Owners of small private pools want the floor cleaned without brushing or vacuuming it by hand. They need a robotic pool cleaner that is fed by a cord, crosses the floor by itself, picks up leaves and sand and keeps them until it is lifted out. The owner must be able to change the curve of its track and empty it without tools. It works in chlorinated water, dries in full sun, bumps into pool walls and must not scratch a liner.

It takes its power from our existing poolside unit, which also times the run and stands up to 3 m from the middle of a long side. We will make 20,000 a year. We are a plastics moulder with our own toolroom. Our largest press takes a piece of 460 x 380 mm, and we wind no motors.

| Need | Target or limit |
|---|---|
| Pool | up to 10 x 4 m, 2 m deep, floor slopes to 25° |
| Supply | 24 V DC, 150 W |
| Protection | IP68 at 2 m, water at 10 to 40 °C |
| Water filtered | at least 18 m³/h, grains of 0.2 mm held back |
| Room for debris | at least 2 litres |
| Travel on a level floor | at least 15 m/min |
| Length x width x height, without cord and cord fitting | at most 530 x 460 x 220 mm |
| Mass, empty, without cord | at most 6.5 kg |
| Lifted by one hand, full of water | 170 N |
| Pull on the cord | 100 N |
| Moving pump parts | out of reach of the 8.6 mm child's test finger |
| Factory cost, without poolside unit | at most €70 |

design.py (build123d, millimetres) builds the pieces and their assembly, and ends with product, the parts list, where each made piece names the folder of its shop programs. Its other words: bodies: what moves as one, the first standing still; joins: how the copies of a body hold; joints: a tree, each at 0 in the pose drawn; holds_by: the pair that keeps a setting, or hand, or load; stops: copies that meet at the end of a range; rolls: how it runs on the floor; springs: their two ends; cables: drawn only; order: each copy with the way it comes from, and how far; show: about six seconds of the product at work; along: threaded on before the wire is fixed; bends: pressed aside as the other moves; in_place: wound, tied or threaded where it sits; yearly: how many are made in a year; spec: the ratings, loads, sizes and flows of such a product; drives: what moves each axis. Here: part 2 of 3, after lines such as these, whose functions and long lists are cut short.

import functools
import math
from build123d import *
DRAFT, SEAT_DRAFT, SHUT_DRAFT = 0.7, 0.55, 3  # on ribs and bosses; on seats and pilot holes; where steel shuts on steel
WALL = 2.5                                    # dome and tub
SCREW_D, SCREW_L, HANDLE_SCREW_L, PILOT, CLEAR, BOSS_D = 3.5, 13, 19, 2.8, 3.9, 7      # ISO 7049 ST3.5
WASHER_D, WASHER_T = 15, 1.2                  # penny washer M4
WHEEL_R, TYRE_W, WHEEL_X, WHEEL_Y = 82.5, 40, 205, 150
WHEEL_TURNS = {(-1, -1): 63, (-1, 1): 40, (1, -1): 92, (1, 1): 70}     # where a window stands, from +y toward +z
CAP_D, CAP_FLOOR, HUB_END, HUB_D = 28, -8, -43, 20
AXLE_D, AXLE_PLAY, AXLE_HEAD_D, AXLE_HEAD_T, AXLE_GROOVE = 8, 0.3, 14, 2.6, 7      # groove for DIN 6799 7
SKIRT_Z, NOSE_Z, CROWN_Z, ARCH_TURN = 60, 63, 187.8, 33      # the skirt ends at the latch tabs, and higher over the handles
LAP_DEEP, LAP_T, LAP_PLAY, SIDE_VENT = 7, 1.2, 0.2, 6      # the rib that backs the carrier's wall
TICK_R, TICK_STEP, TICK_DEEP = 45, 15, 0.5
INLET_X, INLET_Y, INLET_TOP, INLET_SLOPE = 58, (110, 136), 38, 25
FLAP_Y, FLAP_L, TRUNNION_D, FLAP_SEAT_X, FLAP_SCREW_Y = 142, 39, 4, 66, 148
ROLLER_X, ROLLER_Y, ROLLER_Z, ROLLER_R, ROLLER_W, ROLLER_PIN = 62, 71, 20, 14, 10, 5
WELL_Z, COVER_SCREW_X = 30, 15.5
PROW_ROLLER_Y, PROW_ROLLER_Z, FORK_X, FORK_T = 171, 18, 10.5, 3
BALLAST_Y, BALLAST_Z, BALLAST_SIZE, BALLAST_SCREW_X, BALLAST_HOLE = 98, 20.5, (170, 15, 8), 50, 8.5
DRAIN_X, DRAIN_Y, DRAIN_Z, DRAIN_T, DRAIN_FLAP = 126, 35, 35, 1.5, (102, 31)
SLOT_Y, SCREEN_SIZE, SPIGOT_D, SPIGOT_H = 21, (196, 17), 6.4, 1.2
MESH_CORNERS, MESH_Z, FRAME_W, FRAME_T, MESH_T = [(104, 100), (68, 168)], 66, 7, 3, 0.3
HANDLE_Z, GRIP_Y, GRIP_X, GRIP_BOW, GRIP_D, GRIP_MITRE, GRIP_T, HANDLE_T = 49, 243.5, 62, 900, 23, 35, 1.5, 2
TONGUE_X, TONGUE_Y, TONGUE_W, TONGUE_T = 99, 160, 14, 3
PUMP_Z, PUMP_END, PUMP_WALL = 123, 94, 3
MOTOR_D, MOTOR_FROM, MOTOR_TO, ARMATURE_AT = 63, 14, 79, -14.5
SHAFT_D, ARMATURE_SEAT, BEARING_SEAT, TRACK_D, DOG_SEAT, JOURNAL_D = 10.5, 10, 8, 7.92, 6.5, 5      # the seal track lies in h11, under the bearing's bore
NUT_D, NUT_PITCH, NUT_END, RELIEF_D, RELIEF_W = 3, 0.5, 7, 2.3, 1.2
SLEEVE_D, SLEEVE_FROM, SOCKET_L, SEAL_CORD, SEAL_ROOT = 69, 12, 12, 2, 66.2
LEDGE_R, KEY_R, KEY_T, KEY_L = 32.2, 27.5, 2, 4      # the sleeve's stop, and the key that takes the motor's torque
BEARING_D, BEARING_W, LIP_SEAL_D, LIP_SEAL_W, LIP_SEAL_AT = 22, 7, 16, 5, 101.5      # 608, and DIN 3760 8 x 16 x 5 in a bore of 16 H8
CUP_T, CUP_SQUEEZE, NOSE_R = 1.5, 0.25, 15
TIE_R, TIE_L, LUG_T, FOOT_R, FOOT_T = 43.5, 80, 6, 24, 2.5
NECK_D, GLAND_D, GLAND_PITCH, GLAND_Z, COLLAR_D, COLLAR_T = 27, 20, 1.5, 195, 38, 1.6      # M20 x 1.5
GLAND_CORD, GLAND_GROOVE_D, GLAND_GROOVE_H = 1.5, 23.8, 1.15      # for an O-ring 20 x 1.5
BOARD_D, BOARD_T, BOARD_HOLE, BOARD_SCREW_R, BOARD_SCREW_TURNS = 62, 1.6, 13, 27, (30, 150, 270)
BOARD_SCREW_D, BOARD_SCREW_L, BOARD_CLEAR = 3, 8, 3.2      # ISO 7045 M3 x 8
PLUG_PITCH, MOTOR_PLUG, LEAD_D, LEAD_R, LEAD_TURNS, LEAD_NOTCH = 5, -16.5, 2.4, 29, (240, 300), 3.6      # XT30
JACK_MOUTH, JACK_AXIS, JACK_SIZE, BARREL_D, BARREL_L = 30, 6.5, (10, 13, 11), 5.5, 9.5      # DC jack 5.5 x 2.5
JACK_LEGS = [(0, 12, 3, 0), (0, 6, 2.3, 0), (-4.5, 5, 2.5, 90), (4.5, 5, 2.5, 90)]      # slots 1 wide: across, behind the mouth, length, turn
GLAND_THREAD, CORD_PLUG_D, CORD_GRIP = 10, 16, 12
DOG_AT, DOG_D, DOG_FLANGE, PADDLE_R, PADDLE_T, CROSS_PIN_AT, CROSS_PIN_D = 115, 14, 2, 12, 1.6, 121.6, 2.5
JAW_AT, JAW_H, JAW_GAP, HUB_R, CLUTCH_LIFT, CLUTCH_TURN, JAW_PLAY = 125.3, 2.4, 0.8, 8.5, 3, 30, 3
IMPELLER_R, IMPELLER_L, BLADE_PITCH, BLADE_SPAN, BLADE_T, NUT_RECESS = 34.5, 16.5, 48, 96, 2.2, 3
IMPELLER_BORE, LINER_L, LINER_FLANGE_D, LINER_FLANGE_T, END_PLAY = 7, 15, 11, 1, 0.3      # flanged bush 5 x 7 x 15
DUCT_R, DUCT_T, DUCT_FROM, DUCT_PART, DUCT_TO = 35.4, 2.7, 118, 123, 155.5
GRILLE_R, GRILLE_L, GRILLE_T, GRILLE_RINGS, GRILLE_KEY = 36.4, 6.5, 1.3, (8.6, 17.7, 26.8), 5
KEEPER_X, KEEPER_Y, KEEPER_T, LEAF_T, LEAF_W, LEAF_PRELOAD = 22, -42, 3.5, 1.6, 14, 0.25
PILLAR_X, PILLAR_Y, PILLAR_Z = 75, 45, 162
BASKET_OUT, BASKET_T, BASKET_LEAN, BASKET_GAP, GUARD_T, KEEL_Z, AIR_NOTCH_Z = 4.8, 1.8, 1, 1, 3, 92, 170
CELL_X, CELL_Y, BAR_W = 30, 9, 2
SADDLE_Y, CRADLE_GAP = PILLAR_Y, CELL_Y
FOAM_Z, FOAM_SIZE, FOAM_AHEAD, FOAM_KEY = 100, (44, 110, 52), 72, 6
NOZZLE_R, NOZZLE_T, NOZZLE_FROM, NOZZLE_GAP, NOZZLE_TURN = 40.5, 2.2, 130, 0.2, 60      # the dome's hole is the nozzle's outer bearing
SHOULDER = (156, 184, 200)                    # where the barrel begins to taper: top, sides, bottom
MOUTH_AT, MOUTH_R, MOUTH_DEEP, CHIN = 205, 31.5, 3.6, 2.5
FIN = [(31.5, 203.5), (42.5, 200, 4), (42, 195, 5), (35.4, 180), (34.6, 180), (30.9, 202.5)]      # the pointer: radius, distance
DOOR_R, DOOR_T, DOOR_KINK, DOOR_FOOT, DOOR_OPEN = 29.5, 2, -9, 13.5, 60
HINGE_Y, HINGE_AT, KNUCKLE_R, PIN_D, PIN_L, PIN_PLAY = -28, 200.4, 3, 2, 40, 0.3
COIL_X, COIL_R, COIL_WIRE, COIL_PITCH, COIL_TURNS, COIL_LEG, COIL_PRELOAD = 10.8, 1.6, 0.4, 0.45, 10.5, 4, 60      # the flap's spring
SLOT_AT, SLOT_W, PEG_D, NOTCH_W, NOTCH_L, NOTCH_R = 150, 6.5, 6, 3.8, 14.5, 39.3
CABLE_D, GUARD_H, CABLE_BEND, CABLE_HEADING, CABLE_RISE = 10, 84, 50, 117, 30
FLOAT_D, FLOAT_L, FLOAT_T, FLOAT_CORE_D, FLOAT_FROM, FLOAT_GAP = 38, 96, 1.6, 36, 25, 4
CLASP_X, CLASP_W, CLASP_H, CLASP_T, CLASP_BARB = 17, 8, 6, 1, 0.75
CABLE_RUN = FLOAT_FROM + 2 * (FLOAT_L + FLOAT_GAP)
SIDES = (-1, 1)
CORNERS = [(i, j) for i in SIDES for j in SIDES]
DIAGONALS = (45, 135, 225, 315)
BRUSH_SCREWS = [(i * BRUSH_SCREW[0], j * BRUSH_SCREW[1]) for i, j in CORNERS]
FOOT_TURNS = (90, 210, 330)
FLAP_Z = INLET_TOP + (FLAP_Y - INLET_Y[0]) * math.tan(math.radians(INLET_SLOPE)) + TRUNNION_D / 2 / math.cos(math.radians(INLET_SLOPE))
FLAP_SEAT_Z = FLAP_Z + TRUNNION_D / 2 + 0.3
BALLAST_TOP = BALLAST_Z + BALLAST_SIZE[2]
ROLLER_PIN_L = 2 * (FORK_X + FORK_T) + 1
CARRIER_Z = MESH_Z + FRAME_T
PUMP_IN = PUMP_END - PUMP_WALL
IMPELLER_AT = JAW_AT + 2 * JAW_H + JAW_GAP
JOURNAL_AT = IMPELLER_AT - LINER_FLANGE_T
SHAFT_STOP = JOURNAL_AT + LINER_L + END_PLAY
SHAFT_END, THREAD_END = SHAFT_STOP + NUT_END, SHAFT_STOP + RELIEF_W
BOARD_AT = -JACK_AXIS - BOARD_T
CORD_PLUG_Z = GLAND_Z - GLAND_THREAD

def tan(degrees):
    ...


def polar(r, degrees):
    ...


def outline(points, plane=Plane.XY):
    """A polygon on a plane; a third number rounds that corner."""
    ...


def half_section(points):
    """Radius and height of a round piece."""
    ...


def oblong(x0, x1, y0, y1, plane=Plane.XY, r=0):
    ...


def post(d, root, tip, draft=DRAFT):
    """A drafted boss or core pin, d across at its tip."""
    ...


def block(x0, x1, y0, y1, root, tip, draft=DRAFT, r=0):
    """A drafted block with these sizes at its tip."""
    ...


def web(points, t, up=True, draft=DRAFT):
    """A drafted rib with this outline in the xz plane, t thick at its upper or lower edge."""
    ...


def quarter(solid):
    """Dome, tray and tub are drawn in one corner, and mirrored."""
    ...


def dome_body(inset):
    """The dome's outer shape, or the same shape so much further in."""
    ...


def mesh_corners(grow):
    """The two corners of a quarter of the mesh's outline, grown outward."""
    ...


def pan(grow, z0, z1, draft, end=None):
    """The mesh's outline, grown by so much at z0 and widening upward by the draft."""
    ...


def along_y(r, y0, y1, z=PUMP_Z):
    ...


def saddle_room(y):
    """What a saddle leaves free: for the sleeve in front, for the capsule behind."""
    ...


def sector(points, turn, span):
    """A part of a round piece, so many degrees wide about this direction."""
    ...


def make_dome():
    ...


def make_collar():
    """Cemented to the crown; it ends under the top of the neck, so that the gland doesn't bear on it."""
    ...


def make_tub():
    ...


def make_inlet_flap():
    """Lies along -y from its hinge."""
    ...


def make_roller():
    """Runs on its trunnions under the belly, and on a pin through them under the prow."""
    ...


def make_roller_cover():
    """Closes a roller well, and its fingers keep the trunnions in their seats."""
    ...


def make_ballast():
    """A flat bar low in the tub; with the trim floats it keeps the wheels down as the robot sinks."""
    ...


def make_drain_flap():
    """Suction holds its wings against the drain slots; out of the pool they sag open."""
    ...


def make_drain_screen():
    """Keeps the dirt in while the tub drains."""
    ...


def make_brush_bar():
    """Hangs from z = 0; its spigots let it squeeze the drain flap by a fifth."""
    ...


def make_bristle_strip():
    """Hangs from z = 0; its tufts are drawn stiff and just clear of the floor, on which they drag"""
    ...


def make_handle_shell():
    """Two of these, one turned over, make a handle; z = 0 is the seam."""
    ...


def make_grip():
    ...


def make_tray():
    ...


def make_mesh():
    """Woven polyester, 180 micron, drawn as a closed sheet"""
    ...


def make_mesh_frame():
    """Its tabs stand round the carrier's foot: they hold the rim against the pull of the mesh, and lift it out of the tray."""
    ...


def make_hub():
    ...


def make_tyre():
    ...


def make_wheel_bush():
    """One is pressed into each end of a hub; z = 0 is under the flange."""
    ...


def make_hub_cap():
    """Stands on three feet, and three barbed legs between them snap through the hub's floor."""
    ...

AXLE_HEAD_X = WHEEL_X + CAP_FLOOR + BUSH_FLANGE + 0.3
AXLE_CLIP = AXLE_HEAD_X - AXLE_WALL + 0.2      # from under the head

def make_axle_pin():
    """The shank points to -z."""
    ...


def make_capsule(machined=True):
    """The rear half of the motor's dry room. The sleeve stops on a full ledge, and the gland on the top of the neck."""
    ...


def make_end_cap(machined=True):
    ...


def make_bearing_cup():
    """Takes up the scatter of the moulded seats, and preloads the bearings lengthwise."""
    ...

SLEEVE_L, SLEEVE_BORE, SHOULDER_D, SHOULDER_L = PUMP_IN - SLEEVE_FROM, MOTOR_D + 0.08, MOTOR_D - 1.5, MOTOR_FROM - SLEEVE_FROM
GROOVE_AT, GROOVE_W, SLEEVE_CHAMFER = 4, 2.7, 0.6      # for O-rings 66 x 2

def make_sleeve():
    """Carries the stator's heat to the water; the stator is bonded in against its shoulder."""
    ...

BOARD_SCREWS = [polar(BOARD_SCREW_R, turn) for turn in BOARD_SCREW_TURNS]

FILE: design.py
def make_stator():
    """Can, two magnets and the closed brush plate, with three tapped posts and a pocket for the key."""
    r, plate = MOTOR_D / 2, SHOULDER_D / 2 - 0.25
    with BuildPart() as stator:
        revolve(half_section([(r, -MOTOR_TO), (r, -MOTOR_FROM - 0.5), (r - 0.5, -MOTOR_FROM), (plate, -MOTOR_FROM), (plate, -SLEEVE_FROM), (6, -SLEEVE_FROM), (6, -MOTOR_FROM),
                              (11, -MOTOR_FROM), (11, -24), (r - 2.5, -24), (r - 2.5, -MOTOR_TO)]), Axis.Z)
        for turn in (20, 200):
            revolve(half_section([(22.6, -77), (r - 2.5, -77), (r - 2.5, -30), (22.6, -30)]).rotate(Axis.Z, turn), Axis.Z, 140)
        add(block(KEY_R - 0.5, plate + 0.1, -KEY_T / 2 - 0.2, KEY_T / 2 + 0.2, 0, -SLEEVE_FROM - KEY_L - 1, 0), mode=Mode.SUBTRACT)
        with Locations(*BOARD_SCREWS):
            add(post(2 * BOARD_SCREW_D, -SLEEVE_FROM, BOARD_AT, 0))
            add(post(BOARD_SCREW_D, BOARD_AT, BOARD_AT - BOARD_SCREW_L, 0), mode=Mode.SUBTRACT)
    return stator.part


def make_rotor():
    """Commutator, end turns and stack; the bore is 0.02 tight on the shaft."""
    bore = ARMATURE_SEAT / 2 - 0.01
    return make_turned([(r, ARMATURE_AT - z, *fillet) for r, z, *fillet in ((bore, 0), (10, 0), (10, 11), (18, 11, 4), (19, 18), (22, 18), (22, 60), (19, 60), (18, 68, 4), (bore, 68))])


def shaft_end(stock=0):
    """From the bearing's shoulder outward: bearing seat, seal track, a lead-in of 15 degrees for the lips, the dog's seat, the impeller's journal and the nut's thread.
    The ground seats have so much stock."""
    seat, track, dog, journal, thread = BEARING_SEAT / 2 + stock, TRACK_D / 2 + stock, DOG_SEAT / 2, JOURNAL_D / 2 + stock, NUT_D / 2
    bearing_end, lead_in = PUMP_IN + BEARING_W + 1, DOG_AT - (TRACK_D - DOG_SEAT) / 2 / tan(15)
    return [(seat, PUMP_IN), (seat, bearing_end), (track, bearing_end + 0.2), (track, lead_in - stock / tan(15)), (dog, DOG_AT), (dog, JOURNAL_AT), (journal, JOURNAL_AT),
            (journal, SHAFT_STOP - 0.2 - stock), (journal - 0.2 - stock, SHAFT_STOP), (thread, SHAFT_STOP), (thread, SHAFT_END - 0.4), (thread - 0.4, SHAFT_END)]


def make_shaft():
    """Both ends are alike; the armature is pressed on up to a shoulder."""
    r, seat = SHAFT_D / 2, ARMATURE_SEAT / 2
    end = [*shaft_end(), (0, SHAFT_END)]
    middle = [(seat - 0.2, -PUMP_IN), (seat, 0.2 - PUMP_IN), (seat, ARMATURE_AT), (r, ARMATURE_AT), (r, PUMP_IN - 0.45), (r - 0.45, PUMP_IN)]
    with BuildPart() as shaft:
        revolve(half_section([(x, -z) for x, z in end[::-1]] + middle + end), Axis.Z)
        with Locations((0, 0, -THREAD_END), (0, 0, SHAFT_STOP)):      # reliefs of the threads
            add(make_ring(RELIEF_D, NUT_D, RELIEF_W), mode=Mode.SUBTRACT)
        with Locations((0, 0, -CROSS_PIN_AT), (0, 0, CROSS_PIN_AT)):
            Cylinder(CROSS_PIN_D / 2, SHAFT_D, rotation=(0, 90, 0), mode=Mode.SUBTRACT)
    return shaft.part


def jaws(root, way):
    """Three jaws, each with a square driving face and a ramp."""
    tip, inner, outer = root + way * JAW_H, LINER_FLANGE_D / 2 + 0.3, HUB_R - 0.3
    jaw = Solid.extrude(outline([(0, root), (0, tip), (-way * 2, tip), (-way * 4.5, root)], Plane.YZ.offset(2)), (7, 0, 0))
    jaw = jaw & Solid.revolve(half_section([(inner, root - 3), (outer, root - 3), (outer, root + 3), (inner, root + 3)]), 360, Axis.Z)
    return [jaw.rotate(Axis.Z, turn) for turn in (0, 120, 240)]


def dog_slot():
    """The slanted slot for one end of the cross pin. It flares outward, so that the pin's tip carries the torque."""
    r, half, turn, out = CROSS_PIN_D / 2 + 0.15, CLUTCH_LIFT / 2, CLUTCH_TURN / 2, DOG_D / 2 + 0.5
    slant = DOG_SEAT * tan(turn)

    def ring(x, reach):
        path = Wire.make_polygon([(-reach, half), (slant - reach, -half), (reach, -half), (reach - slant, half)])
        return Plane((x, 0, CROSS_PIN_AT - half), x_dir=(0, 1, 0), z_dir=(1, 0, 0)) * path.offset_2d(r)
    return Solid.make_loft([ring(2.5, slant / 2 + 0.05), ring(out, out * tan(turn) - 0.15)], True)


def dog_bore():
    bore = DOG_SEAT / 2 + 0.15
    return [(bore, JAW_AT), (bore + 0.1, DOG_AT + 0.4), (bore + 0.5, DOG_AT)]


def make_clutch_dog():
    """The water holds its paddles back, so that the cross pin screws it out into the impeller's jaws in one direction, and in the other draws it clear and keeps it there."""
    under = JAW_AT - DOG_FLANGE
    with BuildPart() as dog:
        revolve(half_section([(DOG_D / 2, DOG_AT), (DOG_D / 2, under), (HUB_R, under), (HUB_R, JAW_AT), *dog_bore()]), Axis.Z)
        with PolarLocations(0, 2):
            add(block(-PADDLE_T / 2, PADDLE_T / 2, DOG_D / 2 - 1, PADDLE_R, under, DOG_AT, 0))
            add(dog_slot(), mode=Mode.SUBTRACT)
        add(jaws(JAW_AT, 1))
    return dog.part


def blade_height(turn):
    """The middle of a blade; it rises against the sense of rotation."""
    return IMPELLER_AT + IMPELLER_L - BLADE_T / 2 - 0.7 - turn * BLADE_PITCH / 360


def make_impeller(drilled=True):
    """Under each blade the hub is drafted the other way."""
    root = IMPELLER_AT
    sections = []
    for k in range(9):
        turn, z = BLADE_SPAN * k / 8, blade_height(BLADE_SPAN * k / 8)
        reach = IMPELLER_R - 7 * abs(k / 4 - 1) ** 4
        skirt = [(HUB_R - 1.5, root), (HUB_R + 0.1, root), (HUB_R + 0.1 + (z - root) * tan(DRAFT), z - BLADE_T / 2)]
        sections.append(half_section([*skirt, (reach, z - 0.6), (reach, z + 0.6), (HUB_R - 1.5, z + BLADE_T / 2)]).rotate(Axis.Z, turn))
    with BuildPart() as impeller:
        loft(sections)
        add([impeller.part.rotate(Axis.Z, turn) for turn in (120, 240)])
        add(post(2 * HUB_R - 0.8, root, root + IMPELLER_L))
        add(jaws(root, -1))
        add(post(LINER_FLANGE_D, root + IMPELLER_L, root + IMPELLER_L - NUT_RECESS), mode=Mode.SUBTRACT)
        add(post(IMPELLER_BORE, root, root + IMPELLER_L, 0) if drilled else post(IMPELLER_BORE - 0.8, root, root + IMPELLER_L), mode=Mode.SUBTRACT)
    return impeller.part


def make_impeller_bush():
    """Its flange takes the thrust, and its other end stands proud toward the washer; z = 0 is the flange's face."""
    bore, r, flange = JOURNAL_D / 2 + 0.04, IMPELLER_BORE / 2 + 0.03, LINER_FLANGE_D / 2
    return make_turned([(bore, 0), (flange, 0), (flange, LINER_FLANGE_T), (r, LINER_FLANGE_T), (r, LINER_L - 0.5), (r - 0.3, LINER_L), (bore, LINER_L)])


def strut_room():
    """The funnel from the duct's foot to its shroud, in which the struts stand."""
    foot = PUMP_END + FOOT_T
    return make_turned([(0, foot), (30.4, foot), (DUCT_R + 1, DUCT_FROM + 1), (DUCT_R + 1, DUCT_PART + 3), (0, DUCT_PART + 3)])


def make_duct():
    """Shroud of the impeller on six struts; its end holds the grille, and is the nozzle's journal."""
    foot, out, step = PUMP_END + FOOT_T, DUCT_R + DUCT_T, DUCT_TO - GRILLE_L
    with BuildPart() as duct:
        revolve(half_section([(NOSE_R + 0.2, PUMP_END), (30, PUMP_END), (30, foot), (NOSE_R + 0.2, foot)]), Axis.Z)
        revolve(half_section([(DUCT_R, DUCT_FROM), (out - 0.1, DUCT_FROM), (out, DUCT_PART), (out - 0.32, DUCT_TO - 0.4), (out - 0.7, DUCT_TO),
                              (GRILLE_R + 0.22, DUCT_TO), (GRILLE_R + 0.15, step), (DUCT_R + 0.4, step)]), Axis.Z)
        add(block(-GRILLE_KEY / 2 - 0.15, GRILLE_KEY / 2 + 0.15, DUCT_R, out + 1, DUCT_TO + 1, step), mode=Mode.SUBTRACT)
        strut = web([(17, foot), (out, foot), (out, DUCT_PART + 2), (30, DUCT_PART + 2)], 2.2) & strut_room()
        with PolarLocations(0, 6):
            add(strut)
        with Locations(*[(*polar(FOOT_R, turn), foot) for turn in FOOT_TURNS]):
            Hole(CLEAR / 2, FOOT_T)
        for side in SIDES:      # bosses for the nozzle's keeper
            down = Plane((side * KEEPER_X, 0, DUCT_PART), z_dir=(0, -1, 0))
            add(down * post(BOSS_D, 25, -KEEPER_Y, 0) - post(2 * out - 1, DUCT_FROM, DUCT_TO, 0))
            add(down * post(PILOT, -KEEPER_Y, -KEEPER_Y - 10.1, 0), mode=Mode.SUBTRACT)
    return duct.part


def make_grille():
    """Its vanes straighten the jet, and its rings keep a child's finger (8.6 mm) from the impeller; the nozzle's ribs keep it in the duct."""
    low, t, lean = DUCT_TO - GRILLE_L, GRILLE_T, GRILLE_L * tan(1.5)
    hub = GRILLE_RINGS[0]
    with BuildPart() as grille:
        for r in (*GRILLE_RINGS, GRILLE_R - t / 2):
            revolve(half_section([(r - t / 2, low), (r + t / 2, low), (r + t / 2 - lean, DUCT_TO), (r - t / 2 + lean, DUCT_TO)]), Axis.Z)
        add(post(2 * hub, DUCT_TO - t, DUCT_TO, 0))
        with PolarLocations(0, 8, 22.5):
            add(block(hub, GRILLE_R - t / 2, lean - t / 2, t / 2 - lean, low, DUCT_TO, 1.5))
        add(block(-GRILLE_KEY / 2, GRILLE_KEY / 2, GRILLE_R - t / 2, GRILLE_R + 1.1, low, DUCT_TO))
    return grille.part


def nozzle_notch(end=190):
    r, high = NOZZLE_R + 0.5, 200
    flare = r + (high - PUMP_Z) * tan(SHUT_DRAFT)
    arc = Edge.make_three_point_arc((-r, 0, PUMP_Z), (0, 0, PUMP_Z - r), (r, 0, PUMP_Z))
    sides = Wire.make_polygon([(r, 0, PUMP_Z), (flare, 0, high), (-flare, 0, high), (-r, 0, PUMP_Z)], close=False)
    return Solid.extrude(Pos(0, WHEEL_Y) * Face(Wire([arc, *sides.edges()])), (0, end - WHEEL_Y, 0))


def air_notch(end=115):
    """At the top of the wall, beside the gap in the dome's rib."""
    return block(MESH_CORNERS[0][0], end, -SIDE_VENT / 2, SIDE_VENT / 2, 200, AIR_NOTCH_Z, SHUT_DRAFT)


def guard_cells():
    """The slots in a quarter of the floor, too narrow for a child's finger. A solid cross over that of the mesh frame leads the melt."""
    (x0, y0), (x1, y1) = mesh_corners(-0.5)
    cells = []
    for y in range(CELL_Y, int(y1) - CELL_Y // 2, CELL_Y):
        low, high = y - (CELL_Y - BAR_W) / 2, y + (CELL_Y - BAR_W) / 2
        edge = min(x0, x0 + (x1 - x0) * (high - y0) / (y1 - y0))
        for x in range(0, int(edge), CELL_X):
            left, right = max(x - (CELL_X - BAR_W) / 2, CELL_Y / 2), min(x + (CELL_X - BAR_W) / 2, edge)
            if y != SADDLE_Y and not (abs(x - PILLAR_X) < CELL_X and abs(y - PILLAR_Y) <= CELL_Y):
                cells.append(oblong(left, right, low, high, Plane.XY.offset(CARRIER_Z)))
    return cells


def make_carrier():
    """Holds the pump up against the dome's saddles. Its wall parts the suction from the pool; its floor presses the mesh frame into the tray, backs the mesh and guards the impellers."""
    top, keel = CARRIER_Z + GUARD_T, 1.5 * CELL_X
    cradle = [(-1, 100), (22, 100), (26, 89), (38, 89), (keel + 2, FOAM_Z), (120, FOAM_Z), (120, top - 0.2), (-1, top - 0.2)]
    with BuildPart() as ribs:
        for y in (SADDLE_Y - CRADLE_GAP / 2, SADDLE_Y + CRADLE_GAP / 2):
            add(Pos(0, y) * web(cradle, 1.2))
        for x, z, foot, end in ((keel, KEEL_Z, 190, 190), (PILLAR_X, FOAM_Z + FOAM_KEY, 148, 128)):
            add(Pos(x, 0) * Rot(Z=90) * web([(-1, top - 0.2), (foot, top - 0.2), (end, z), (-1, z)], 1.2, draft=SEAT_DRAFT))
        add(pan(BASKET_OUT - BASKET_T / 2, CARRIER_Z, 190, BASKET_LEAN), mode=Mode.INTERSECT)
    with BuildPart() as carrier:
        add(quarter(pan(BASKET_OUT, CARRIER_Z, 190, BASKET_LEAN)))
        add(pan(BASKET_OUT - BASKET_T + GUARD_T * tan(BASKET_LEAN), top, 191, BASKET_LEAN), mode=Mode.SUBTRACT)
        add(dome_body(WALL + BASKET_GAP), mode=Mode.INTERSECT)
        extrude(guard_cells(), GUARD_T, mode=Mode.SUBTRACT)
        add(quarter(ribs.part))
        with Locations((PILLAR_X, PILLAR_Y)):
            add(post(12.4, CARRIER_Z, PILLAR_Z))
            add([post(8.4, CARRIER_Z, PILLAR_Z - 2.5), post(CLEAR, PILLAR_Z - 3, PILLAR_Z, 0)], mode=Mode.SUBTRACT)
        add([nozzle_notch(), air_notch()], mode=Mode.SUBTRACT)
        mirror(about=Plane.YZ)
        mirror(about=Plane.XZ)
        add([saddle_room(i * SADDLE_Y + j * CRADLE_GAP / 2) for i, j in CORNERS], mode=Mode.SUBTRACT)
    return carrier.part


def foam_groove():
    return block(-1, 1, -FOAM_SIZE[1] - FOAM_AHEAD, 0, 0, FOAM_KEY + 0.5, 3)


def make_trim_float():
    """Closed-cell foam high in the dome rights the robot, and lies forward to carry the motor. It sits on a pillar and astride a rib; it is drawn about the pillar's line."""
    w, l, h = FOAM_SIZE
    with BuildPart() as foam:
        add(block(-w / 2, w / 2, -l / 2 - FOAM_AHEAD, l / 2 - FOAM_AHEAD, 0, h, 1.5, 15))
        add([Pos(0, -PILLAR_Y) * post(12.2, 0, h), foam_groove()], mode=Mode.SUBTRACT)
    return foam.part


def board_notches():
    """For the capsule's key and the motor's two leads: turn, radius of the round end, width."""
    return [(0, KEY_R + 1, KEY_T + 2), *((turn, LEAD_R, LEAD_NOTCH) for turn in LEAD_TURNS)]


def make_board(jack_holes=True):
    with BuildPart() as board:
        with BuildSketch():
            Circle(BOARD_D / 2)
            Circle(BOARD_HOLE / 2, mode=Mode.SUBTRACT)
            with Locations(*BOARD_SCREWS):
                Circle(BOARD_CLEAR / 2, mode=Mode.SUBTRACT)
            for turn, r, width in board_notches():
                with Locations(polar(r + 5, turn)):
                    SlotCenterToCenter(10, width, rotation=turn, mode=Mode.SUBTRACT)
            if jack_holes:
                for x, behind, length, turn in JACK_LEGS:
                    with Locations((x, JACK_MOUTH - behind)):
                        SlotOverall(length, 1, rotation=turn, mode=Mode.SUBTRACT)
                with Locations((0, JACK_MOUTH - 3)):
                    Circle(0.8, mode=Mode.SUBTRACT)
        extrude(amount=BOARD_T)
    return board.part

def make_cord_socket():
    """Stands on the board with its mouth under the neck."""
    w, l, h = JACK_SIZE
    with BuildPart() as socket:
        extrude(oblong(-w / 2, w / 2, JACK_MOUTH - l, JACK_MOUTH), h)
        funnel = make_turned([(0, -BARREL_L - 0.5), (BARREL_D / 2 - 0.01, -BARREL_L - 0.5), (BARREL_D / 2 - 0.01, -1), (BARREL_D / 2 + 1, 0), (0, 0)])
        add(Pos(0, JACK_MOUTH, JACK_AXIS) * Rot(X=-90) * funnel, mode=Mode.SUBTRACT)
    return socket.part


# ---------------------------------------------------------------- nozzles
COIL_ROOM, COIL_L = COIL_R + COIL_WIRE, COIL_TURNS * COIL_PITCH
NOZZLE_PART = SLOT_AT - SLOT_W / 2 - 1
SLOT_TURN = NOZZLE_TURN + math.degrees(math.asin(PEG_D / 2 / (NOZZLE_R - NOZZLE_T + 0.3)))


def nozzle_body(wall):
    """A round barrel that tapers from where it leaves the dome to its mouth, or the passage in it. Outside, the barrel is a true cylinder from the keeper's slot to its shoulder."""
    start, end = (NOZZLE_FROM - 1, MOUTH_AT - MOUTH_DEEP) if wall else (NOZZLE_PART, MOUTH_AT)
    mouth = MOUTH_R - 1.5 * wall
    top, side, bottom = SHOULDER
    rings = [[], [], [], []]
    for turn in range(-90, 270, 15):
        c, s = polar(1, turn)
        z = side + (top - bottom) / 2 * s + ((top + bottom) / 2 - side) * s * s - wall * (1 - s) / 2
        r = NOZZLE_R - wall - (z - NOZZLE_FROM) * tan(SEAT_DRAFT if wall else 0)
        shoulder, lip = Vector(r * c, r * s, z), Vector(mouth * c, (mouth + CHIN) * s - CHIN, end)
        middle = shoulder + (lip - shoulder) * 0.42
        for ring, point in zip(rings, (((NOZZLE_R - wall) * c, (NOZZLE_R - wall) * s, start), shoulder, (middle.X, middle.Y, (z + end) / 2), lip)):
            ring.append(point)
    wires = [Wire([Edge.make_spline(ring, periodic=True, parameters=list(range(25)))]) for ring in rings]
    return Solid(Shell([Face(wires[0]), *Shell.make_loft(wires[:2], True).faces(), *Shell.make_loft(wires[1:]).faces(), Face(wires[3])])).fix()


def door_outline(grow, z, foot, tang):
    """Round above, with its lower corners cut off."""
    r = DOOR_R + grow
    kink = (math.sqrt(r ** 2 - DOOR_KINK ** 2), DOOR_KINK)
    half = [kink, (DOOR_FOOT + grow, HINGE_Y + tang), (DOOR_FOOT + grow, foot)]
    lower = Wire.make_polygon(half + [(-x, y) for x, y in half[::-1]], close=False)
    return Plane.XY.offset(z) * Face(Wire([Edge.make_three_point_arc(kink, (0, r), (-kink[0], kink[1])), *lower.edges()]))


def keeper_slot():
    return sector([(30, SLOT_AT - SLOT_W / 2), (45, SLOT_AT - SLOT_W / 2), (45, SLOT_AT + SLOT_W / 2), (30, SLOT_AT + SLOT_W / 2)], -90, 2 * SLOT_TURN)


def detent_notches():
    notch = block(NOTCH_R + 0.15, 45, -NOTCH_W / 2, NOTCH_W / 2, NOZZLE_FROM - 1, NOZZLE_FROM + NOTCH_L, 0.6)
    return [notch.rotate(Axis.Z, turn - 90) for turn in range(-NOZZLE_TURN, NOZZLE_TURN + 1, TICK_STEP)]


def hinge_rod(d, x0, x1):
    return Solid.make_cylinder(d / 2, x1 - x0, Plane((x0, HINGE_Y, HINGE_AT), z_dir=(1, 0, 0)))


def hinge_room(points, x0, x1):
    """A prism along the hinge; its corners are measured from the pin."""
    return Solid.extrude(outline(points, Plane((x0, HINGE_Y, HINGE_AT), x_dir=(0, 1, 0), z_dir=(1, 0, 0))), (x1 - x0, 0, 0))


def knuckle_room(end):
    """Its sloping sill is the stop on which the open flap lies."""
    c, s = polar(1, DOOR_OPEN)
    r = KNUCKLE_R + 0.3
    return hinge_room([(-r, -5), (-r, r, 1.5), *(((z * c - KNUCKLE_R) / s, z) for z in (r, end)), (5, end), (5, -5)], -DOOR_FOOT - 0.3, DOOR_FOOT + 0.3)


def coil_room():
    """Half in the flap's knuckle and half in the nozzle's ear; a leg of the spring bears on a wall of each."""
    r = COIL_ROOM
    return hinge_room([(-r, -5), (-r, r, r - 0.1), (r, r, r - 0.1), (r, -5)], COIL_X - 0.5, COIL_X + COIL_L + 0.5)


def make_nozzle():
    seat, foot = MOUTH_AT - MOUTH_DEEP, DOOR_FOOT + 0.3
    rib = web([(DUCT_R - 0.4, DUCT_TO + 0.3), (NOZZLE_R, DUCT_TO + 0.3), (NOZZLE_R, MOUTH_AT), (DUCT_R - 1, MOUTH_AT)], 1.2, up=False, draft=SEAT_DRAFT)
    with BuildPart() as nozzle:
        add([nozzle_body(0), post(2 * NOZZLE_R - 0.6, NOZZLE_PART, NOZZLE_FROM, 1)])
        add(nozzle_body(NOZZLE_T) - [rib.rotate(Axis.Z, turn) for turn in DIAGONALS], mode=Mode.SUBTRACT)
        add(web(FIN, 3).rotate(Axis.Z, 90))
        for side in SIDES:      # ears for the hinge pin
            add(block(side * (foot + 2.9) - 2.9, side * (foot + 2.9) + 2.9, HINGE_Y - 3.5, HINGE_Y + 3.3, seat + 0.5, HINGE_AT - 3, 0))
        extrude(door_outline(0.4, seat, HINGE_Y - 0.4, 0), MOUTH_DEEP, dir=(0, 0, 1), mode=Mode.SUBTRACT)
        add([knuckle_room(6), coil_room()], mode=Mode.SUBTRACT)
        extrude(door_outline(-1.4, seat, HINGE_Y, 7), 2, both=True, mode=Mode.SUBTRACT)
        add(hinge_rod(PIN_D, -45, 45), mode=Mode.SUBTRACT)
        add(keeper_slot(), mode=Mode.SUBTRACT)
        add(detent_notches(), mode=Mode.SUBTRACT)
    return nozzle.part


def make_outlet_flap():
    back = MOUTH_AT - MOUTH_DEEP
    face, heel = back + DOOR_T, HINGE_AT - KNUCKLE_R + 0.1
    roof = outline([(-DOOR_R - 1, face), (DOOR_R + 1, face), (0, face + 1.5)], Plane.XZ.offset(-HINGE_Y - 5))
    with BuildPart() as flap:
        extrude(door_outline(0, back, HINGE_Y, 6), DOOR_T, dir=(0, 0, 1))
        add(Solid.extrude(roof, (0, 70, 0)) & Solid.extrude(door_outline(0, face, HINGE_Y, 6), (0, 0, 3)))
        extrude(outline([(-12, HINGE_Y), (12, HINGE_Y), (9, -2, 8), (-9, -2, 8)], Plane.XY.offset(face + 0.3)), 3, mode=Mode.SUBTRACT)      # inset panel
        add(hinge_rod(2 * KNUCKLE_R, -DOOR_FOOT, DOOR_FOOT))
        with GridLocations(5.5, 0, 4, 1):      # ribs
            add(web([(HINGE_Y, heel), (HINGE_Y + 4, heel), (HINGE_Y + 42, back), (HINGE_Y + 42, back + 1), (HINGE_Y, back + 1)], 1.2, up=False, draft=1).rotate(Axis.Z, 90))
        add([hinge_rod(PIN_D + PIN_PLAY, -20, 20), coil_room()], mode=Mode.SUBTRACT)
    return flap.part


COIL_SPLAY = 4      # each leg leans out until it meets its wall


def make_flap_spring():
    """Shuts the outlet flap: a hairpin torsion spring about z, with its legs toward -x and its coil drawn as a ring."""
    r = COIL_WIRE / 2
    with BuildPart() as spring:
        add(Pos(0, 0, -r - 0.02) * make_ring(2 * (COIL_R - r - 0.02), 2 * (COIL_R + r + 0.02), COIL_L + 2 * r + 0.04))
        for side, z in ((1, 0), (-1, COIL_L)):
            add(Solid.make_cylinder(r, COIL_LEG, Plane((0, side * COIL_R, z), z_dir=(-1, 0, 0))).rotate(Axis.Z, -side * COIL_SPLAY))
    return spring.part


def make_detent_leaf():
    """Hangs from z = 0 under the duct; its nose clicks into the nozzle's notches, where it rests nearly straight."""
    nose, end = 2.6, NOZZLE_FROM + NOTCH_L - 0.5 - DUCT_PART
    centre = -KEEPER_Y - NOZZLE_R + 0.1 - math.sqrt(nose ** 2 - (NOTCH_W / 2) ** 2) + LEAF_PRELOAD
    half = [(KEEPER_X + 4.5, -4.5, 3), (KEEPER_X + 4.5, 4, 3), (LEAF_W / 2, 4, 1), (LEAF_W / 2, end, 1)]
    with BuildPart() as leaf:
        extrude(outline(half + [(-p[0], *p[1:]) for p in half[::-1]]), -LEAF_T)
        add(along_y(nose, end - 4, end - 0.3, centre).split(Plane.XY))
        with Locations((-KEEPER_X, 0), (KEEPER_X, 0)):
            Hole(CLEAR / 2)
    return leaf.part


def make_keeper():
    """Its peg runs in the nozzle's slot: it holds the nozzle in and ends its turn."""
    peg = SLOT_AT - DUCT_PART
    half = [(KEEPER_X + 4.5, -4.5, 3), (KEEPER_X + 4.5, 5, 3), (14, peg + 4.5, 3)]
    with BuildPart() as keeper:
        extrude(outline(half + [(-p[0], *p[1:]) for p in half[::-1]]), -KEEPER_T)
        extrude(oblong(-LEAF_W / 2 - 1, LEAF_W / 2 + 1, 4, peg - 5, r=1), -KEEPER_T, mode=Mode.SUBTRACT)
        with Locations((0, peg)):
            add(post(PEG_D, 0, LEAF_T - KEEPER_Y - NOZZLE_R + NOZZLE_T - 0.3))
            add(post(PEG_D - 3.2, -KEEPER_T, 3), mode=Mode.SUBTRACT)
        with Locations((-KEEPER_X, 0), (KEEPER_X, 0)):
            Hole(CLEAR / 2)
    return keeper.part


# ---------------------------------------------------------------- cable
def cable_knee():
    """Where the cable's bend ends; x runs on along the cable."""
    x, z = polar(CABLE_BEND, 90 - CABLE_RISE)
    return Pos(CABLE_BEND - x, 0, z) * Rot(Y=-CABLE_RISE)


def make_cable():
    """From its open end, which is clamped in the plug, to just past the floats; z = 0 is the top of the guard."""
    knee, end = cable_knee(), CORD_PLUG_Z - CORD_GRIP - GLAND_Z - GUARD_H
    with BuildPart() as cable:
        with BuildLine():
            Line((0, 0, end), (0, 0, 0))
            TangentArc((0, 0, 0), knee.position, tangent=(0, 0, 1))
            Line(knee.position, (knee * Pos(CABLE_RUN)).position)
        with BuildSketch(Plane.XY.offset(end)):
            Circle(CABLE_D / 2)
        sweep()
    return cable.part


def make_cord_plug():
    """Fitted after the gland is threaded on. It bears under the gland, which anchors the cord and keeps the plug in its socket; z = 0 is its back."""
    r, barrel, nose = CORD_PLUG_D / 2, BARREL_D / 2, PUMP_Z + JACK_MOUTH + 0.5 - CORD_PLUG_Z
    return make_turned([(CABLE_D / 2 - 0.2, 0), (r, 0), (r, nose + 4), (r - 2, nose), (barrel, nose), (barrel, nose - BARREL_L + 0.5), (barrel - 0.5, nose - BARREL_L), (0, nose - BARREL_L),
                        (0, -CORD_GRIP), (CABLE_D / 2 - 0.2, -CORD_GRIP)])


def make_float_core():
    """Slit along one side, so that it is pushed onto the cord sideways."""
    length = FLOAT_L - FLOAT_D
    with BuildPart() as core:
        with BuildSketch():
            Circle(FLOAT_CORE_D / 2)
            Circle(CABLE_D / 2 - 0.2, mode=Mode.SUBTRACT)
            add(oblong(0, FLOAT_CORE_D, -0.25, 0.25), mode=Mode.SUBTRACT)
        extrude(amount=length / 2, both=True)
    return core.part


CLASP_Y = FLOAT_D / 2 + CLASP_BARB + CLASP_T + 0.3


def clasp_strip(points):
    """A strip of this section, which tapers downward."""
    return Solid.extrude(outline(points, Plane.YZ.offset(-CLASP_W)), (2 * CLASP_W, 0, 0)) & block(-CLASP_W / 2, CLASP_W / 2, 0, FLOAT_D, 0, -CLASP_H - 3, 3)


def make_float_shell():
    """Two of these close round the cable, which runs along x."""
    r, straight = FLOAT_D / 2, (FLOAT_L - FLOAT_D) / 2
    out, hook = CLASP_Y, -CLASP_H - 0.1
    tongue = [(out - 0.1, 0), (out, hook), (out + CLASP_BARB, hook), (out + CLASP_BARB, hook - 0.4), (out - 0.3, hook - 2.2), (out - CLASP_T, hook - 2.2), (out - CLASP_T - 0.2, 0)]
    with BuildPart() as shell:
        for radius, mode in ((r, Mode.ADD), (r - FLOAT_T, Mode.SUBTRACT)):
            with BuildSketch():
                SlotCenterToCenter(2 * straight, 2 * radius)
                split(bisect_by=Plane.ZX)
            revolve(axis=Axis.X, revolution_arc=180, mode=mode)
        Cylinder(CABLE_D / 2, FLOAT_L + 2, rotation=(0, 90, 0), mode=Mode.SUBTRACT)
        add([block(-3, 3, r - 1, r + 1.3, 0, 1.6, 0), block(-3, 3, r + 0.05, r + 1.3, 0, -1.6, 0)])      # this lug keeps the shells in line
        with Locations((-CLASP_X, 0), (CLASP_X, 0)):      # clasps: a barbed tongue on one side, its loop on the other
            add([clasp_strip(tongue), block(-CLASP_W / 2 - 1, CLASP_W / 2 + 1, r - 1, out - 0.1, 0, 2, 0)])
            add(block(-CLASP_W / 2 - 2, CLASP_W / 2 + 2, -out - 1.3, FLOAT_T - 0.1 - r, 0, CLASP_H))
            add(block(-CLASP_W / 2 - 0.6, CLASP_W / 2 + 0.6, -out - 0.05, -r - 0.1, CLASP_H + 1, 0), mode=Mode.SUBTRACT)
    return shell.part


def make_gland():
    """M20 x 1.5, for cable of 6 to 12 mm, with a spiral guard; the thread points to -z."""
    pitch, start, end = 7.5, 23, GUARD_H - 8
    wire = half_section([(CABLE_D / 2 + 0.4, -2), (9.8, -1.7, 1.2), (9.8, 1.7, 1.2), (CABLE_D / 2 + 0.4, 2)])
    coil = Solid.sweep(wire, Wire([Edge.make_helix(pitch, pitch, 7)]), is_frenet=True)
    with BuildPart() as gland:
        revolve(half_section([(0, -GLAND_THREAD), (GLAND_D / 2, -GLAND_THREAD), (GLAND_D / 2, 0), (13.3, 0), (13.3, 1.5), (11.6, 1.5), (11.6, 19), (10.2, start + 1, 2), (0, start + 1)]), Axis.Z)
        for z, height in ((1.5, 4), (7, 10)):
            with BuildSketch(Plane.XY.offset(z)):
                RegularPolygon(12, 6, major_radius=False, rotation=15)
            extrude(amount=height)
        with Locations(*[(0, 0, start - 1.5 + pitch * k) for k in range(8)]):
            add(coil)
        extrude(oblong(-15, 15, -15, 15, Plane.XY.offset(end + 2.5)), 10, mode=Mode.SUBTRACT)
        add(post(18, end, GUARD_H, 0))
        add(post(CABLE_D, -GLAND_THREAD, GUARD_H + 1, 0), mode=Mode.SUBTRACT)
        add(Pos(0, 0, 8) * make_ring(CABLE_D - 1, CABLE_D + 2, 10))      # the seal and claws, drawn tight
    return gland.part


# ---------------------------------------------------------------- standard parts
def make_turned(points):
    with BuildPart() as part:
        revolve(half_section(points), Axis.Z)
    return part.part


def make_ring(bore, outside, height):
    return make_turned([(bore / 2, 0), (outside / 2, 0), (outside / 2, height), (bore / 2, height)])


def make_screw(length):
    r = SCREW_D / 2
    with BuildPart() as screw:
        revolve(half_section([(0, -length), (0.35, -length), (r, 2.8 - length), (r, 0), (3.3, 0), (3.3, 1.6), (2.25, 2.9), (0, 2.9)]), Axis.Z)
        with PolarLocations(0, 2, 0, 180):
            add(block(-1.6, 1.6, -0.4, 0.4, 1.4, 3, 0), mode=Mode.SUBTRACT)
    return screw.part


def make_board_screw():
    r = BOARD_SCREW_D / 2
    with BuildPart() as screw:
        revolve(half_section([(0, -BOARD_SCREW_L), (r - 0.35, -BOARD_SCREW_L), (r, 0.35 - BOARD_SCREW_L), (r, 0), (2.8, 0), (2.8, 1.1), (1.6, 2.4), (0, 2.4)]), Axis.Z)
        with PolarLocations(0, 2, 0, 180):
            add(block(-1.3, 1.3, -0.35, 0.35, 1.1, 3, 0), mode=Mode.SUBTRACT)
    return screw.part


def make_nut(d, flats, hexagon, height):
    with BuildPart() as nut:
        with BuildSketch():
            RegularPolygon(flats / 2, 6, major_radius=False)
        extrude(amount=hexagon)
        revolve(half_section([(0, hexagon), (flats / 2 - 0.2, hexagon), (0.4 * flats, height), (0, height)]), Axis.Z)
        Hole(d / 2, height + 1)
    return nut.part


def make_pin(d, length):
    return make_turned([(0, 0), (d / 2 - 0.2, 0), (d / 2, 0.3), (d / 2, length - 0.3), (d / 2 - 0.2, length), (0, length)])


def make_knurled_pin(length):
    """Plain, but for a knurl at the end that goes in last."""
    r, knurl = PIN_D / 2, PIN_D / 2 + 0.04
    return make_turned([(0, 0), (r - 0.2, 0), (r, 0.3), (r, length - 3), (knurl, length - 2.8), (knurl, length - 0.2), (r - 0.2, length), (0, length)])


def make_clip():
    with BuildPart() as clip:
        with BuildSketch():
            Circle(7)
            Circle(AXLE_GROOVE / 2, mode=Mode.SUBTRACT)
            add(outline([(2, -2.87), (8, -3.2), (8, 3.2), (2, 2.87)]), mode=Mode.SUBTRACT)
        extrude(amount=0.9)
    return clip.part


def make_o_ring(bore, cord):
    with BuildPart() as ring:
        Torus((bore + cord) / 2, cord / 2)
    return ring.part


def make_lip_seal():
    """Its rubber jacket has the standard's oversize."""
    r, bore = LIP_SEAL_D / 2 + 0.1, BEARING_SEAT / 2
    return make_turned([(bore + 0.4, 0), (r, 0), (r, LIP_SEAL_W), (r - 1.2, LIP_SEAL_W), (r - 1.2, 1.3), (bore + 1.4, 1.3), (bore + 1.3, 4.4), (bore + 0.3, 4.4), (bore - 0.2, 3.5)])


# ---------------------------------------------------------------- places
ENDS = [Rot(Z=turn) for turn in (180, 0)]      # front, rear
PUMP = [end * Location(Plane((0, 0, PUMP_Z), x_dir=(-1, 0, 0), z_dir=(0, 1, 0))) for end in ENDS]
FRONT, REAR = PUMP
DOWN = Rot(X=180)
AXLES = [Location(Plane((i * WHEEL_X, j * WHEEL_Y, WHEEL_R), x_dir=(0, 1, 0), z_dir=(i, 0, 0))) for i, j in CORNERS]
WHEELS = [axle * Rot(Z=i * WHEEL_TURNS[i, j]) for axle, (i, j) in zip(AXLES, CORNERS)]
HANDLES = [end * Pos(0, 0, HANDLE_Z) * Rot(Y=turn) for end in ENDS for turn in (0, 180)]
KEEPERS = [end * Pos(0, DUCT_PART, PUMP_Z + KEEPER_Y) for end in ENDS]
BRUSH_Z = DRAIN_Z - SPIGOT_H
COILS = [end * Location(Plane((COIL_X, HINGE_Y, HINGE_AT), x_dir=(0, 0, 1), z_dir=(1, 0, 0))) for end in PUMP]
CABLE = Pos(0, 0, GLAND_Z + GUARD_H) * Rot(Z=CABLE_HEADING)
FLOAT_PLACES = [CABLE * cable_knee() * Pos(FLOAT_FROM + FLOAT_L / 2 + k * (FLOAT_L + FLOAT_GAP)) for k in range(2)]
SCREWS = {
    "Cover screw": [Pos(i * ROLLER_X + side * COVER_SCREW_X, j * ROLLER_Y, WELL_Z + 2) for i, j in CORNERS for side in SIDES],
    "Ballast screw": [Pos(i * BALLAST_SCREW_X, j * BALLAST_Y, BALLAST_TOP + WASHER_T) for i, j in CORNERS],
    "Flap screw": [Pos(i * FLAP_SEAT_X, j * FLAP_SCREW_Y, FLAP_SEAT_Z + WASHER_T) for i, j in CORNERS],
    "Handle screw": [Pos(i * TONGUE_X, j * TONGUE_Y, HANDLE_Z + TONGUE_T) for i, j in CORNERS],
    "Brush screw": [Pos(x, y, BRUSH_Z - 2.5) * DOWN for x, y in BRUSH_SCREWS],
    "Carrier screw": [Pos(i * PILLAR_X, j * PILLAR_Y, PILLAR_Z - 2.5) * DOWN for i, j in CORNERS],
    "Duct screw": [end * Pos(*polar(FOOT_R, turn), PUMP_END + FOOT_T) for end in PUMP for turn in FOOT_TURNS],
    "Keeper screw": [place * Pos(x, 0, -LEAF_T - KEEPER_T) * DOWN for place in KEEPERS for x in (-KEEPER_X, KEEPER_X)],
}
TIES = [REAR * Pos(*polar(TIE_R, turn)) for turn in DIAGONALS]
TIE_SEATS = (SOCKET_L - PUMP_IN - LUG_T, LUG_T - SLEEVE_FROM - SOCKET_L)
DOGS = [end * Rot(Z=CLUTCH_TURN / 2) for end in PUMP]
PROW_ROLLERS = [Pos(i * ROLLER_X, j * PROW_ROLLER_Y, PROW_ROLLER_Z) * Rot(Y=90 * i) for i, j in CORNERS]

if __name__ == "__main__":
    hub, tyre, bush, hub_cap, axle_pin, clip = make_hub(), make_tyre(), make_wheel_bush(), make_hub_cap(), make_axle_pin(), make_clip()
    handle_shell, grip, inlet_flap, roller, roller_cover, ballast = make_handle_shell(), make_grip(), make_inlet_flap(), make_roller(), make_roller_cover(), make_ballast()
    dog, impeller, impeller_bush, duct, grille, trim_float = make_clutch_dog(), make_impeller(), make_impeller_bush(), make_duct(), make_grille(), make_trim_float()
    screen, bearing_cup, flap_spring, lip_seal, float_core = make_drain_screen(), make_bearing_cup(), make_flap_spring(), make_lip_seal(), make_float_core()
    nozzle, outlet_flap, leaf, keeper, float_shell = make_nozzle(), make_outlet_flap(), make_detent_leaf(), make_keeper(), make_float_shell()
    screw, handle_screw, board_screw, washer, shaft_washer = make_screw(SCREW_L), make_screw(HANDLE_SCREW_L), make_board_screw(), make_ring(4.3, WASHER_D, WASHER_T), make_ring(3.2, 9, 0.8)
    inner_ring, outer_ring, sleeve_ring = make_ring(BEARING_SEAT, 12.5, BEARING_W), make_ring(13, BEARING_D, BEARING_W), make_o_ring(round(SEAL_ROOT), SEAL_CORD)
    tie_rod, tie_nut, shaft_nut = make_turned([(0, 0), (2, 0), (2, 0.5 - TIE_L), (1.55, -TIE_L), (0, -TIE_L)]), make_nut(4, 7, 3.2, 5), make_nut(NUT_D, 5.5, 2.4, 4)
    hinge_pin, roller_pin, cross_pin = make_knurled_pin(PIN_L), make_knurled_pin(ROLLER_PIN_L), make_pin(CROSS_PIN_D + 0.02, DOG_D)
    assembly = Compound(children=[
        Pos() * make_tub(),  # Tub-1
        Pos() * make_dome(),  # Dome-1
        Pos() * make_tray(),  # Filter tray-1
        Pos(0, 0, MESH_Z) * make_mesh_frame(),  # Mesh frame-1
        Pos(0, 0, MESH_Z + (FRAME_T - MESH_T) / 2) * make_mesh(),  # Filter mesh-1
        *[place * hub for place in WHEELS],  # Wheel hub
        *[place * tyre for place in WHEELS],  # Tyre
        *[place * seat * bush for seat in (Pos(0, 0, CAP_FLOOR), Pos(0, 0, HUB_END) * DOWN) for place in WHEELS],  # Wheel bush
        *[place * hub_cap for place in WHEELS],  # Hub cap
        *[axle * Pos(0, 0, AXLE_HEAD_X - WHEEL_X) * axle_pin for axle in AXLES],  # Axle pin
        *[axle * Pos(0, 0, AXLE_HEAD_X - WHEEL_X - AXLE_CLIP - 0.92) * Rot(Z=-90 * i) * clip for axle, (i, j) in zip(AXLES, CORNERS)],  # Axle clip
        *[place * handle_shell for place in HANDLES],  # Handle shell
        *[place * grip for place in HANDLES],  # Grip
        *[end * Pos(0, FLAP_Y, FLAP_Z) * Rot(X=INLET_SLOPE) * inlet_flap for end in ENDS],  # Inlet flap
        *[Pos(i * ROLLER_X, j * ROLLER_Y, ROLLER_Z) * Rot(Y=90) * roller for i, j in CORNERS],  # Belly roller
        *[Pos(i * ROLLER_X, j * ROLLER_Y, WELL_Z) * roller_cover for i, j in CORNERS],  # Roller cover
        *[place * roller for place in PROW_ROLLERS],  # Prow roller
        *[place * Pos(0, 0, -ROLLER_PIN_L / 2) * roller_pin for place in PROW_ROLLERS],  # Roller pin
        *[end * Pos(0, BALLAST_Y, BALLAST_Z) * ballast for end in ENDS],  # Ballast bar
        *[end * Pos(0, SLOT_Y, DRAIN_Z + WALL) * screen for end in ENDS],  # Drain screen
        Pos(0, 0, DRAIN_Z - DRAIN_T) * make_drain_flap(),  # Drain flap-1
        Pos(0, 0, BRUSH_Z) * make_brush_bar(),  # Brush bar-1
        Pos(0, 0, DRAIN_Z - DRAIN_T) * make_bristle_strip(),  # Bristle strip-1
        REAR * make_capsule(),  # Motor capsule-1
        FRONT * make_end_cap(),  # End cap-1
        FRONT * Pos(0, 0, SLEEVE_FROM) * make_sleeve(),  # Motor sleeve-1
        REAR * make_stator(),  # Pump motor stator-1
        REAR * make_rotor(),  # Pump motor rotor-1
        REAR * make_shaft(),  # Pump shaft-1
        *[FRONT * Pos(0, 0, z) * sleeve_ring for z in (PUMP_IN - GROOVE_AT - GROOVE_W / 2, SLEEVE_FROM + GROOVE_AT + GROOVE_W / 2)],  # Sleeve O-ring
        *[end * Pos(0, 0, PUMP_IN) * inner_ring for end in PUMP],  # Bearing inner ring
        *[end * Pos(0, 0, PUMP_IN) * outer_ring for end in PUMP],  # Bearing outer ring
        *[end * Pos(0, 0, PUMP_IN) * bearing_cup for end in PUMP],  # Bearing cup
        *[end * Pos(0, 0, LIP_SEAL_AT + k * LIP_SEAL_W) * lip_seal for end in PUMP for k in range(2)],  # Lip seal
        *[tie * Pos(0, 0, (sum(TIE_SEATS) + TIE_L) / 2) * tie_rod for tie in TIES],  # Tie rod
        *[tie * place * tie_nut for place in (Pos(0, 0, TIE_SEATS[0]) * DOWN, Pos(0, 0, TIE_SEATS[1])) for tie in TIES],  # Tie nut
        REAR * Pos(0, 0, BOARD_AT) * make_board(),  # Driver board-1
        REAR * Pos(0, 0, -JACK_AXIS) * make_cord_socket(),  # Cord socket-1
        *[REAR * Pos(x, y, -JACK_AXIS) * board_screw for x, y in BOARD_SCREWS],  # Board screw
        *[place * dog for place in DOGS],  # Clutch dog
        *[end * Pos(-DOG_D / 2, 0, CROSS_PIN_AT) * Rot(Y=90) * cross_pin for end in PUMP],  # Cross pin
        *[place * Rot(Z=JAW_PLAY) * impeller for place in DOGS],  # Impeller
        *[end * Pos(0, 0, JOURNAL_AT) * impeller_bush for end in PUMP],  # Impeller bush
        *[end * Pos(0, 0, SHAFT_STOP) * shaft_washer for end in PUMP],  # Shaft washer
        *[end * Pos(0, 0, SHAFT_STOP + 0.8) * shaft_nut for end in PUMP],  # Shaft nut
        *[end * duct for end in PUMP],  # Duct
        *[end * grille for end in PUMP],  # Outlet grille
        Pos() * make_carrier(),  # Pump carrier-1
        *[Pos(side * PILLAR_X, 0, FOAM_Z) * trim_float for side in SIDES],  # Trim float
        *[end * nozzle for end in PUMP],  # Nozzle
        *[end * outlet_flap for end in PUMP],  # Outlet flap
        *[end * Pos(PIN_L / 2, HINGE_Y, HINGE_AT) * Rot(Y=-90) * hinge_pin for end in PUMP],  # Hinge pin
        *[place * flap_spring for place in COILS],  # Flap spring
        *[place * leaf for place in KEEPERS],  # Detent leaf
        *[place * Pos(0, 0, -LEAF_T) * keeper for place in KEEPERS],  # Nozzle keeper
        Pos(0, 0, CROWN_Z) * make_collar(),  # Cable collar-1
        Pos(0, 0, GLAND_Z - GLAND_GROOVE_H / 2) * make_o_ring(GLAND_D, GLAND_CORD),  # Gland O-ring-1
        Pos(0, 0, GLAND_Z) * make_gland(),  # Cable gland-1
        CABLE * make_cable(),  # Supply cable-1
        Pos(0, 0, CORD_PLUG_Z) * make_cord_plug(),  # Cord plug-1
        *[place * Rot(X=turn) * float_shell for place in FLOAT_PLACES for turn in (0, 180)],  # Float shell
        *[place * Rot(Y=90) * float_core for place in FLOAT_PLACES],  # Float core
        *[place * Pos(0, 0, -WASHER_T) * washer for place in SCREWS["Ballast screw"] + SCREWS["Flap screw"]],  # Washer
        *[place * screw for place in SCREWS["Cover screw"]],  # Cover screw
        *[place * screw for place in SCREWS["Ballast screw"]],  # Ballast screw
        *[place * screw for place in SCREWS["Flap screw"]],  # Flap screw
        *[place * handle_screw for place in SCREWS["Handle screw"]],  # Handle screw
        *[place * screw for place in SCREWS["Brush screw"]],  # Brush screw
        *[place * screw for place in SCREWS["Carrier screw"]],  # Carrier screw
        *[place * screw for place in SCREWS["Duct screw"]],  # Duct screw
        *[place * screw for place in SCREWS["Keeper screw"]],  # Keeper screw
    ])


# ---------------------------------------------------------------- product
WHITE, BLACK, GREY, BLUE, STEEL = "#eceef1 plastic", "#1d1e21 plastic", "#c9cbcc plastic", "#1e8ff0 rubber", "stainless steel"
WHEEL_NAMES = ["front left wheel", "rear left wheel", "front right wheel", "rear right wheel"]
ROLLER_NAMES, PROW_NAMES = ([name.replace("wheel", kind) for name in WHEEL_NAMES] for kind in ("roller", "prow roller"))
END_NAMES = [(1, "front", -1), (2, "rear", 1)]
UP, UNDER = [0, 0, 1], [0, 0, -1]

INLET_OPEN = INLET_SLOPE + math.degrees(math.asin((MESH_Z - FLAP_Z) / math.hypot(FLAP_L - 1, 1.5)) - math.atan2(1.5, FLAP_L - 1))
INLET_RUN, TAKE_UP = 38, CLUTCH_TURN + JAW_PLAY      # degrees: the inlet flaps at work; the shaft's turn until the jaws drive
MOTOR = "frameless PM DC motor 63 mm, 24 V 100 W, 3000 rpm, 0.32 N m, 10 mm bore, closed brush plate with 120 C thermal cut-out, leads with XT30 plug"


def made(name, material, finish, **more):
    return {name: {"folder": name.lower().replace(" ", "_"), "material": material, "finish": finish, **more}}


def copies(name, *numbers):
    return [f"{name}-{n}" for n in numbers]


def put(names, way, travel, **more):
    return {"put": names, "from": list(way), "travel": travel, **more}


def group(name, first, *steps):
    return {"group": name, "steps": [{"put": first}, *steps]}


def bearing_steps(n, way):
    return [put([f"Bearing cup-{n}"], (0, -way, 0), 130), put([f"Bearing outer ring-{n}", f"Bearing inner ring-{n}"], (0, -way, 0), 130)]


def pump_end_steps(n, way):
    """The seals go in after the housing is shut: until then a tube through their seat backs the bearing's inner ring."""
    out = (0, way, 0)
    return [put([f"Lip seal-{2 * n - 1}"], out, 60), put([f"Lip seal-{2 * n}"], out, 60), put([f"Clutch dog-{n}"], out, 45), put([f"Cross pin-{n}"], (1, 0, 0), 20),
            put([f"Duct-{n}"], out, 65), put(copies("Duct screw", 3 * n - 2, 3 * n - 1, 3 * n), out, 75),
            group(f"impeller {n}", [f"Impeller-{n}"], put([f"Impeller bush-{n}"], (0, -way, 0), 20)), put([f"@impeller {n}"], out, 35),
            put([f"Shaft washer-{n}"], out, 15), put([f"Shaft nut-{n}"], out, 15)]


def nozzle_steps(n, way):
    hinge = {"at": [0, way * HINGE_AT, PUMP_Z + HINGE_Y], "axis": [-way, 0, 0], "angle": DOOR_OPEN - 15}
    return [group(f"nozzle {n}", [f"Nozzle-{n}"], {"put": [f"Outlet flap-{n}"], "turn": hinge, "path": [[0, 0, 8], [0, 30 * way, 0]]},
                  put([f"Flap spring-{n}"], (0, -way, 0), 80), put([f"Hinge pin-{n}"], (way, 0, 0), 60)),
            put([f"Outlet grille-{n}"], (0, way, 0), 60), put([f"@nozzle {n}"], (0, way, 0), 80), put([f"Detent leaf-{n}"], UNDER, 30), put([f"Nozzle keeper-{n}"], UNDER, 30), put(copies("Keeper screw", 2 * n - 1, 2 * n), UNDER, 30)]


def handle_steps(n, way):
    halves = [group(f"handle half {k}", [f"Handle shell-{k}"], put([f"Grip-{k}"], UP if k % 2 else UNDER, 15)) for k in (2 * n - 1, 2 * n)]
    return [*halves, {"group": f"handle {n}", "steps": [{"put": [f"@handle half {2 * n}"]}, put([f"@handle half {2 * n - 1}"], UP, 20)]}, put([f"@handle {n}"], (0, way, 0), 60)]


def wheel_steps(n, side):
    out = (side, 0, 0)
    return [group(f"wheel {n}", [f"Wheel hub-{n}"], put([f"Tyre-{n}"], out, 45), put([f"Wheel bush-{n}"], out, 25), put([f"Wheel bush-{n + 4}"], (-side, 0, 0), 25)),
            put([f"@wheel {n}"], out, 30), put([f"Axle pin-{n}"], out, 100), put([f"Axle clip-{n}"], UP, 25), put([f"Hub cap-{n}"], out, 15)]


def float_steps(n):
    up = FLOAT_PLACES[0].z_axis.direction
    return [put([f"Float core-{n}"], up, 30), put([f"Float shell-{2 * n}"], -up, 30), put([f"Float shell-{2 * n - 1}"], up, 30)]


def free_cable():
    """Beyond the floats the cord runs on for 12 m to the poolside supply; only its start is drawn"""
    places = [CABLE * cable_knee() * Pos(CABLE_RUN + run) for run in (0, 30)]
    return {"d": CABLE_D, "finish": BLUE, "through": [["frame", list(place.position), list(place.x_axis.direction)] for place in places]}


def motor_lead(side, finish):
    """One core of 1.5 mm2, from the brush plate through its notch in the board and over into the plug. It is plugged before the motor enters the capsule, and has no slack."""
    x, z = polar(LEAD_R, LEAD_TURNS[side > 0])
    notch, pin, back, ahead = Vector(x, 0, PUMP_Z + z), Vector(side * PLUG_PITCH / 2, 0, PUMP_Z + MOTOR_PLUG), Vector(0, 1, 0), Vector(0, -1, 0)
    bend, height = (pin - notch).length / 2, 10
    points = [(notch + ahead * SLEEVE_FROM, back), (notch + back * height, back), ((notch + pin) / 2 + back * (height + bend), (pin - notch).normalized()),
              (pin + back * height, ahead), (pin + ahead * JACK_AXIS, ahead)]
    return {"d": LEAD_D, "finish": finish, "through": [["frame", list(at), list(way)] for at, way in points]}


def spring_ends(n, end):
    tips = [COILS[n - 1] * Rot(Z=-side * COIL_SPLAY) * Pos(-COIL_LEG, side * COIL_R, z) for side, z in ((1, 0), (-1, COIL_L))]
    return {"copy": f"Flap spring-{n}", "from": [f"{end} outlet flap", list(tips[0].position)], "to": [f"{end} nozzle", list(tips[1].position)]}


product = {
    "name": "Robotic pool cleaner, corded and jet-driven",
    "yearly": 20000,
    "pieces": {
        **made("Tub", "ASA", BLACK), **made("Dome", "ASA", WHITE), **made("Filter tray", "PP", BLACK), **made("Mesh frame", "PP", GREY), **made("Filter mesh", "fabric", "#8b8c96 fabric"),
        **made("Wheel hub", "PP", GREY), **made("Tyre", "TPE", "#27282b rubber"), **made("Wheel bush", "acetal (POM)", BLACK), **made("Hub cap", "PP", GREY), **made("Axle pin", "stainless steel 316", STEEL),
        **made("Handle shell", "ASA", WHITE), **made("Grip", "TPE", "#27282b rubber"), **made("Inlet flap", "ASA", BLACK), **made("Belly roller", "acetal (POM)", "#77787f plastic"),
        **made("Roller cover", "ASA", BLACK), **made("Ballast bar", "stainless steel 316", STEEL), **made("Drain flap", "rubber EPDM", "black rubber"), **made("Brush bar", "ASA", BLACK),
        **made("Drain screen", "fabric", "#8b8c96 fabric"), **made("Bearing cup", "rubber EPDM", "black rubber"), **made("Outlet grille", "ASA", BLACK),
        "Prow roller": made("Belly roller", "acetal (POM)", "#77787f plastic")["Belly roller"], **made("Flap spring", "stainless steel 316", STEEL, flexible=True),
        **made("Pump shaft", "stainless steel 316", STEEL, threads=[{"male": True, "d": NUT_D, "pitch": NUT_PITCH, "from": [0, 0, way * SHAFT_END], "to": [0, 0, way * THREAD_END]} for way in SIDES]),
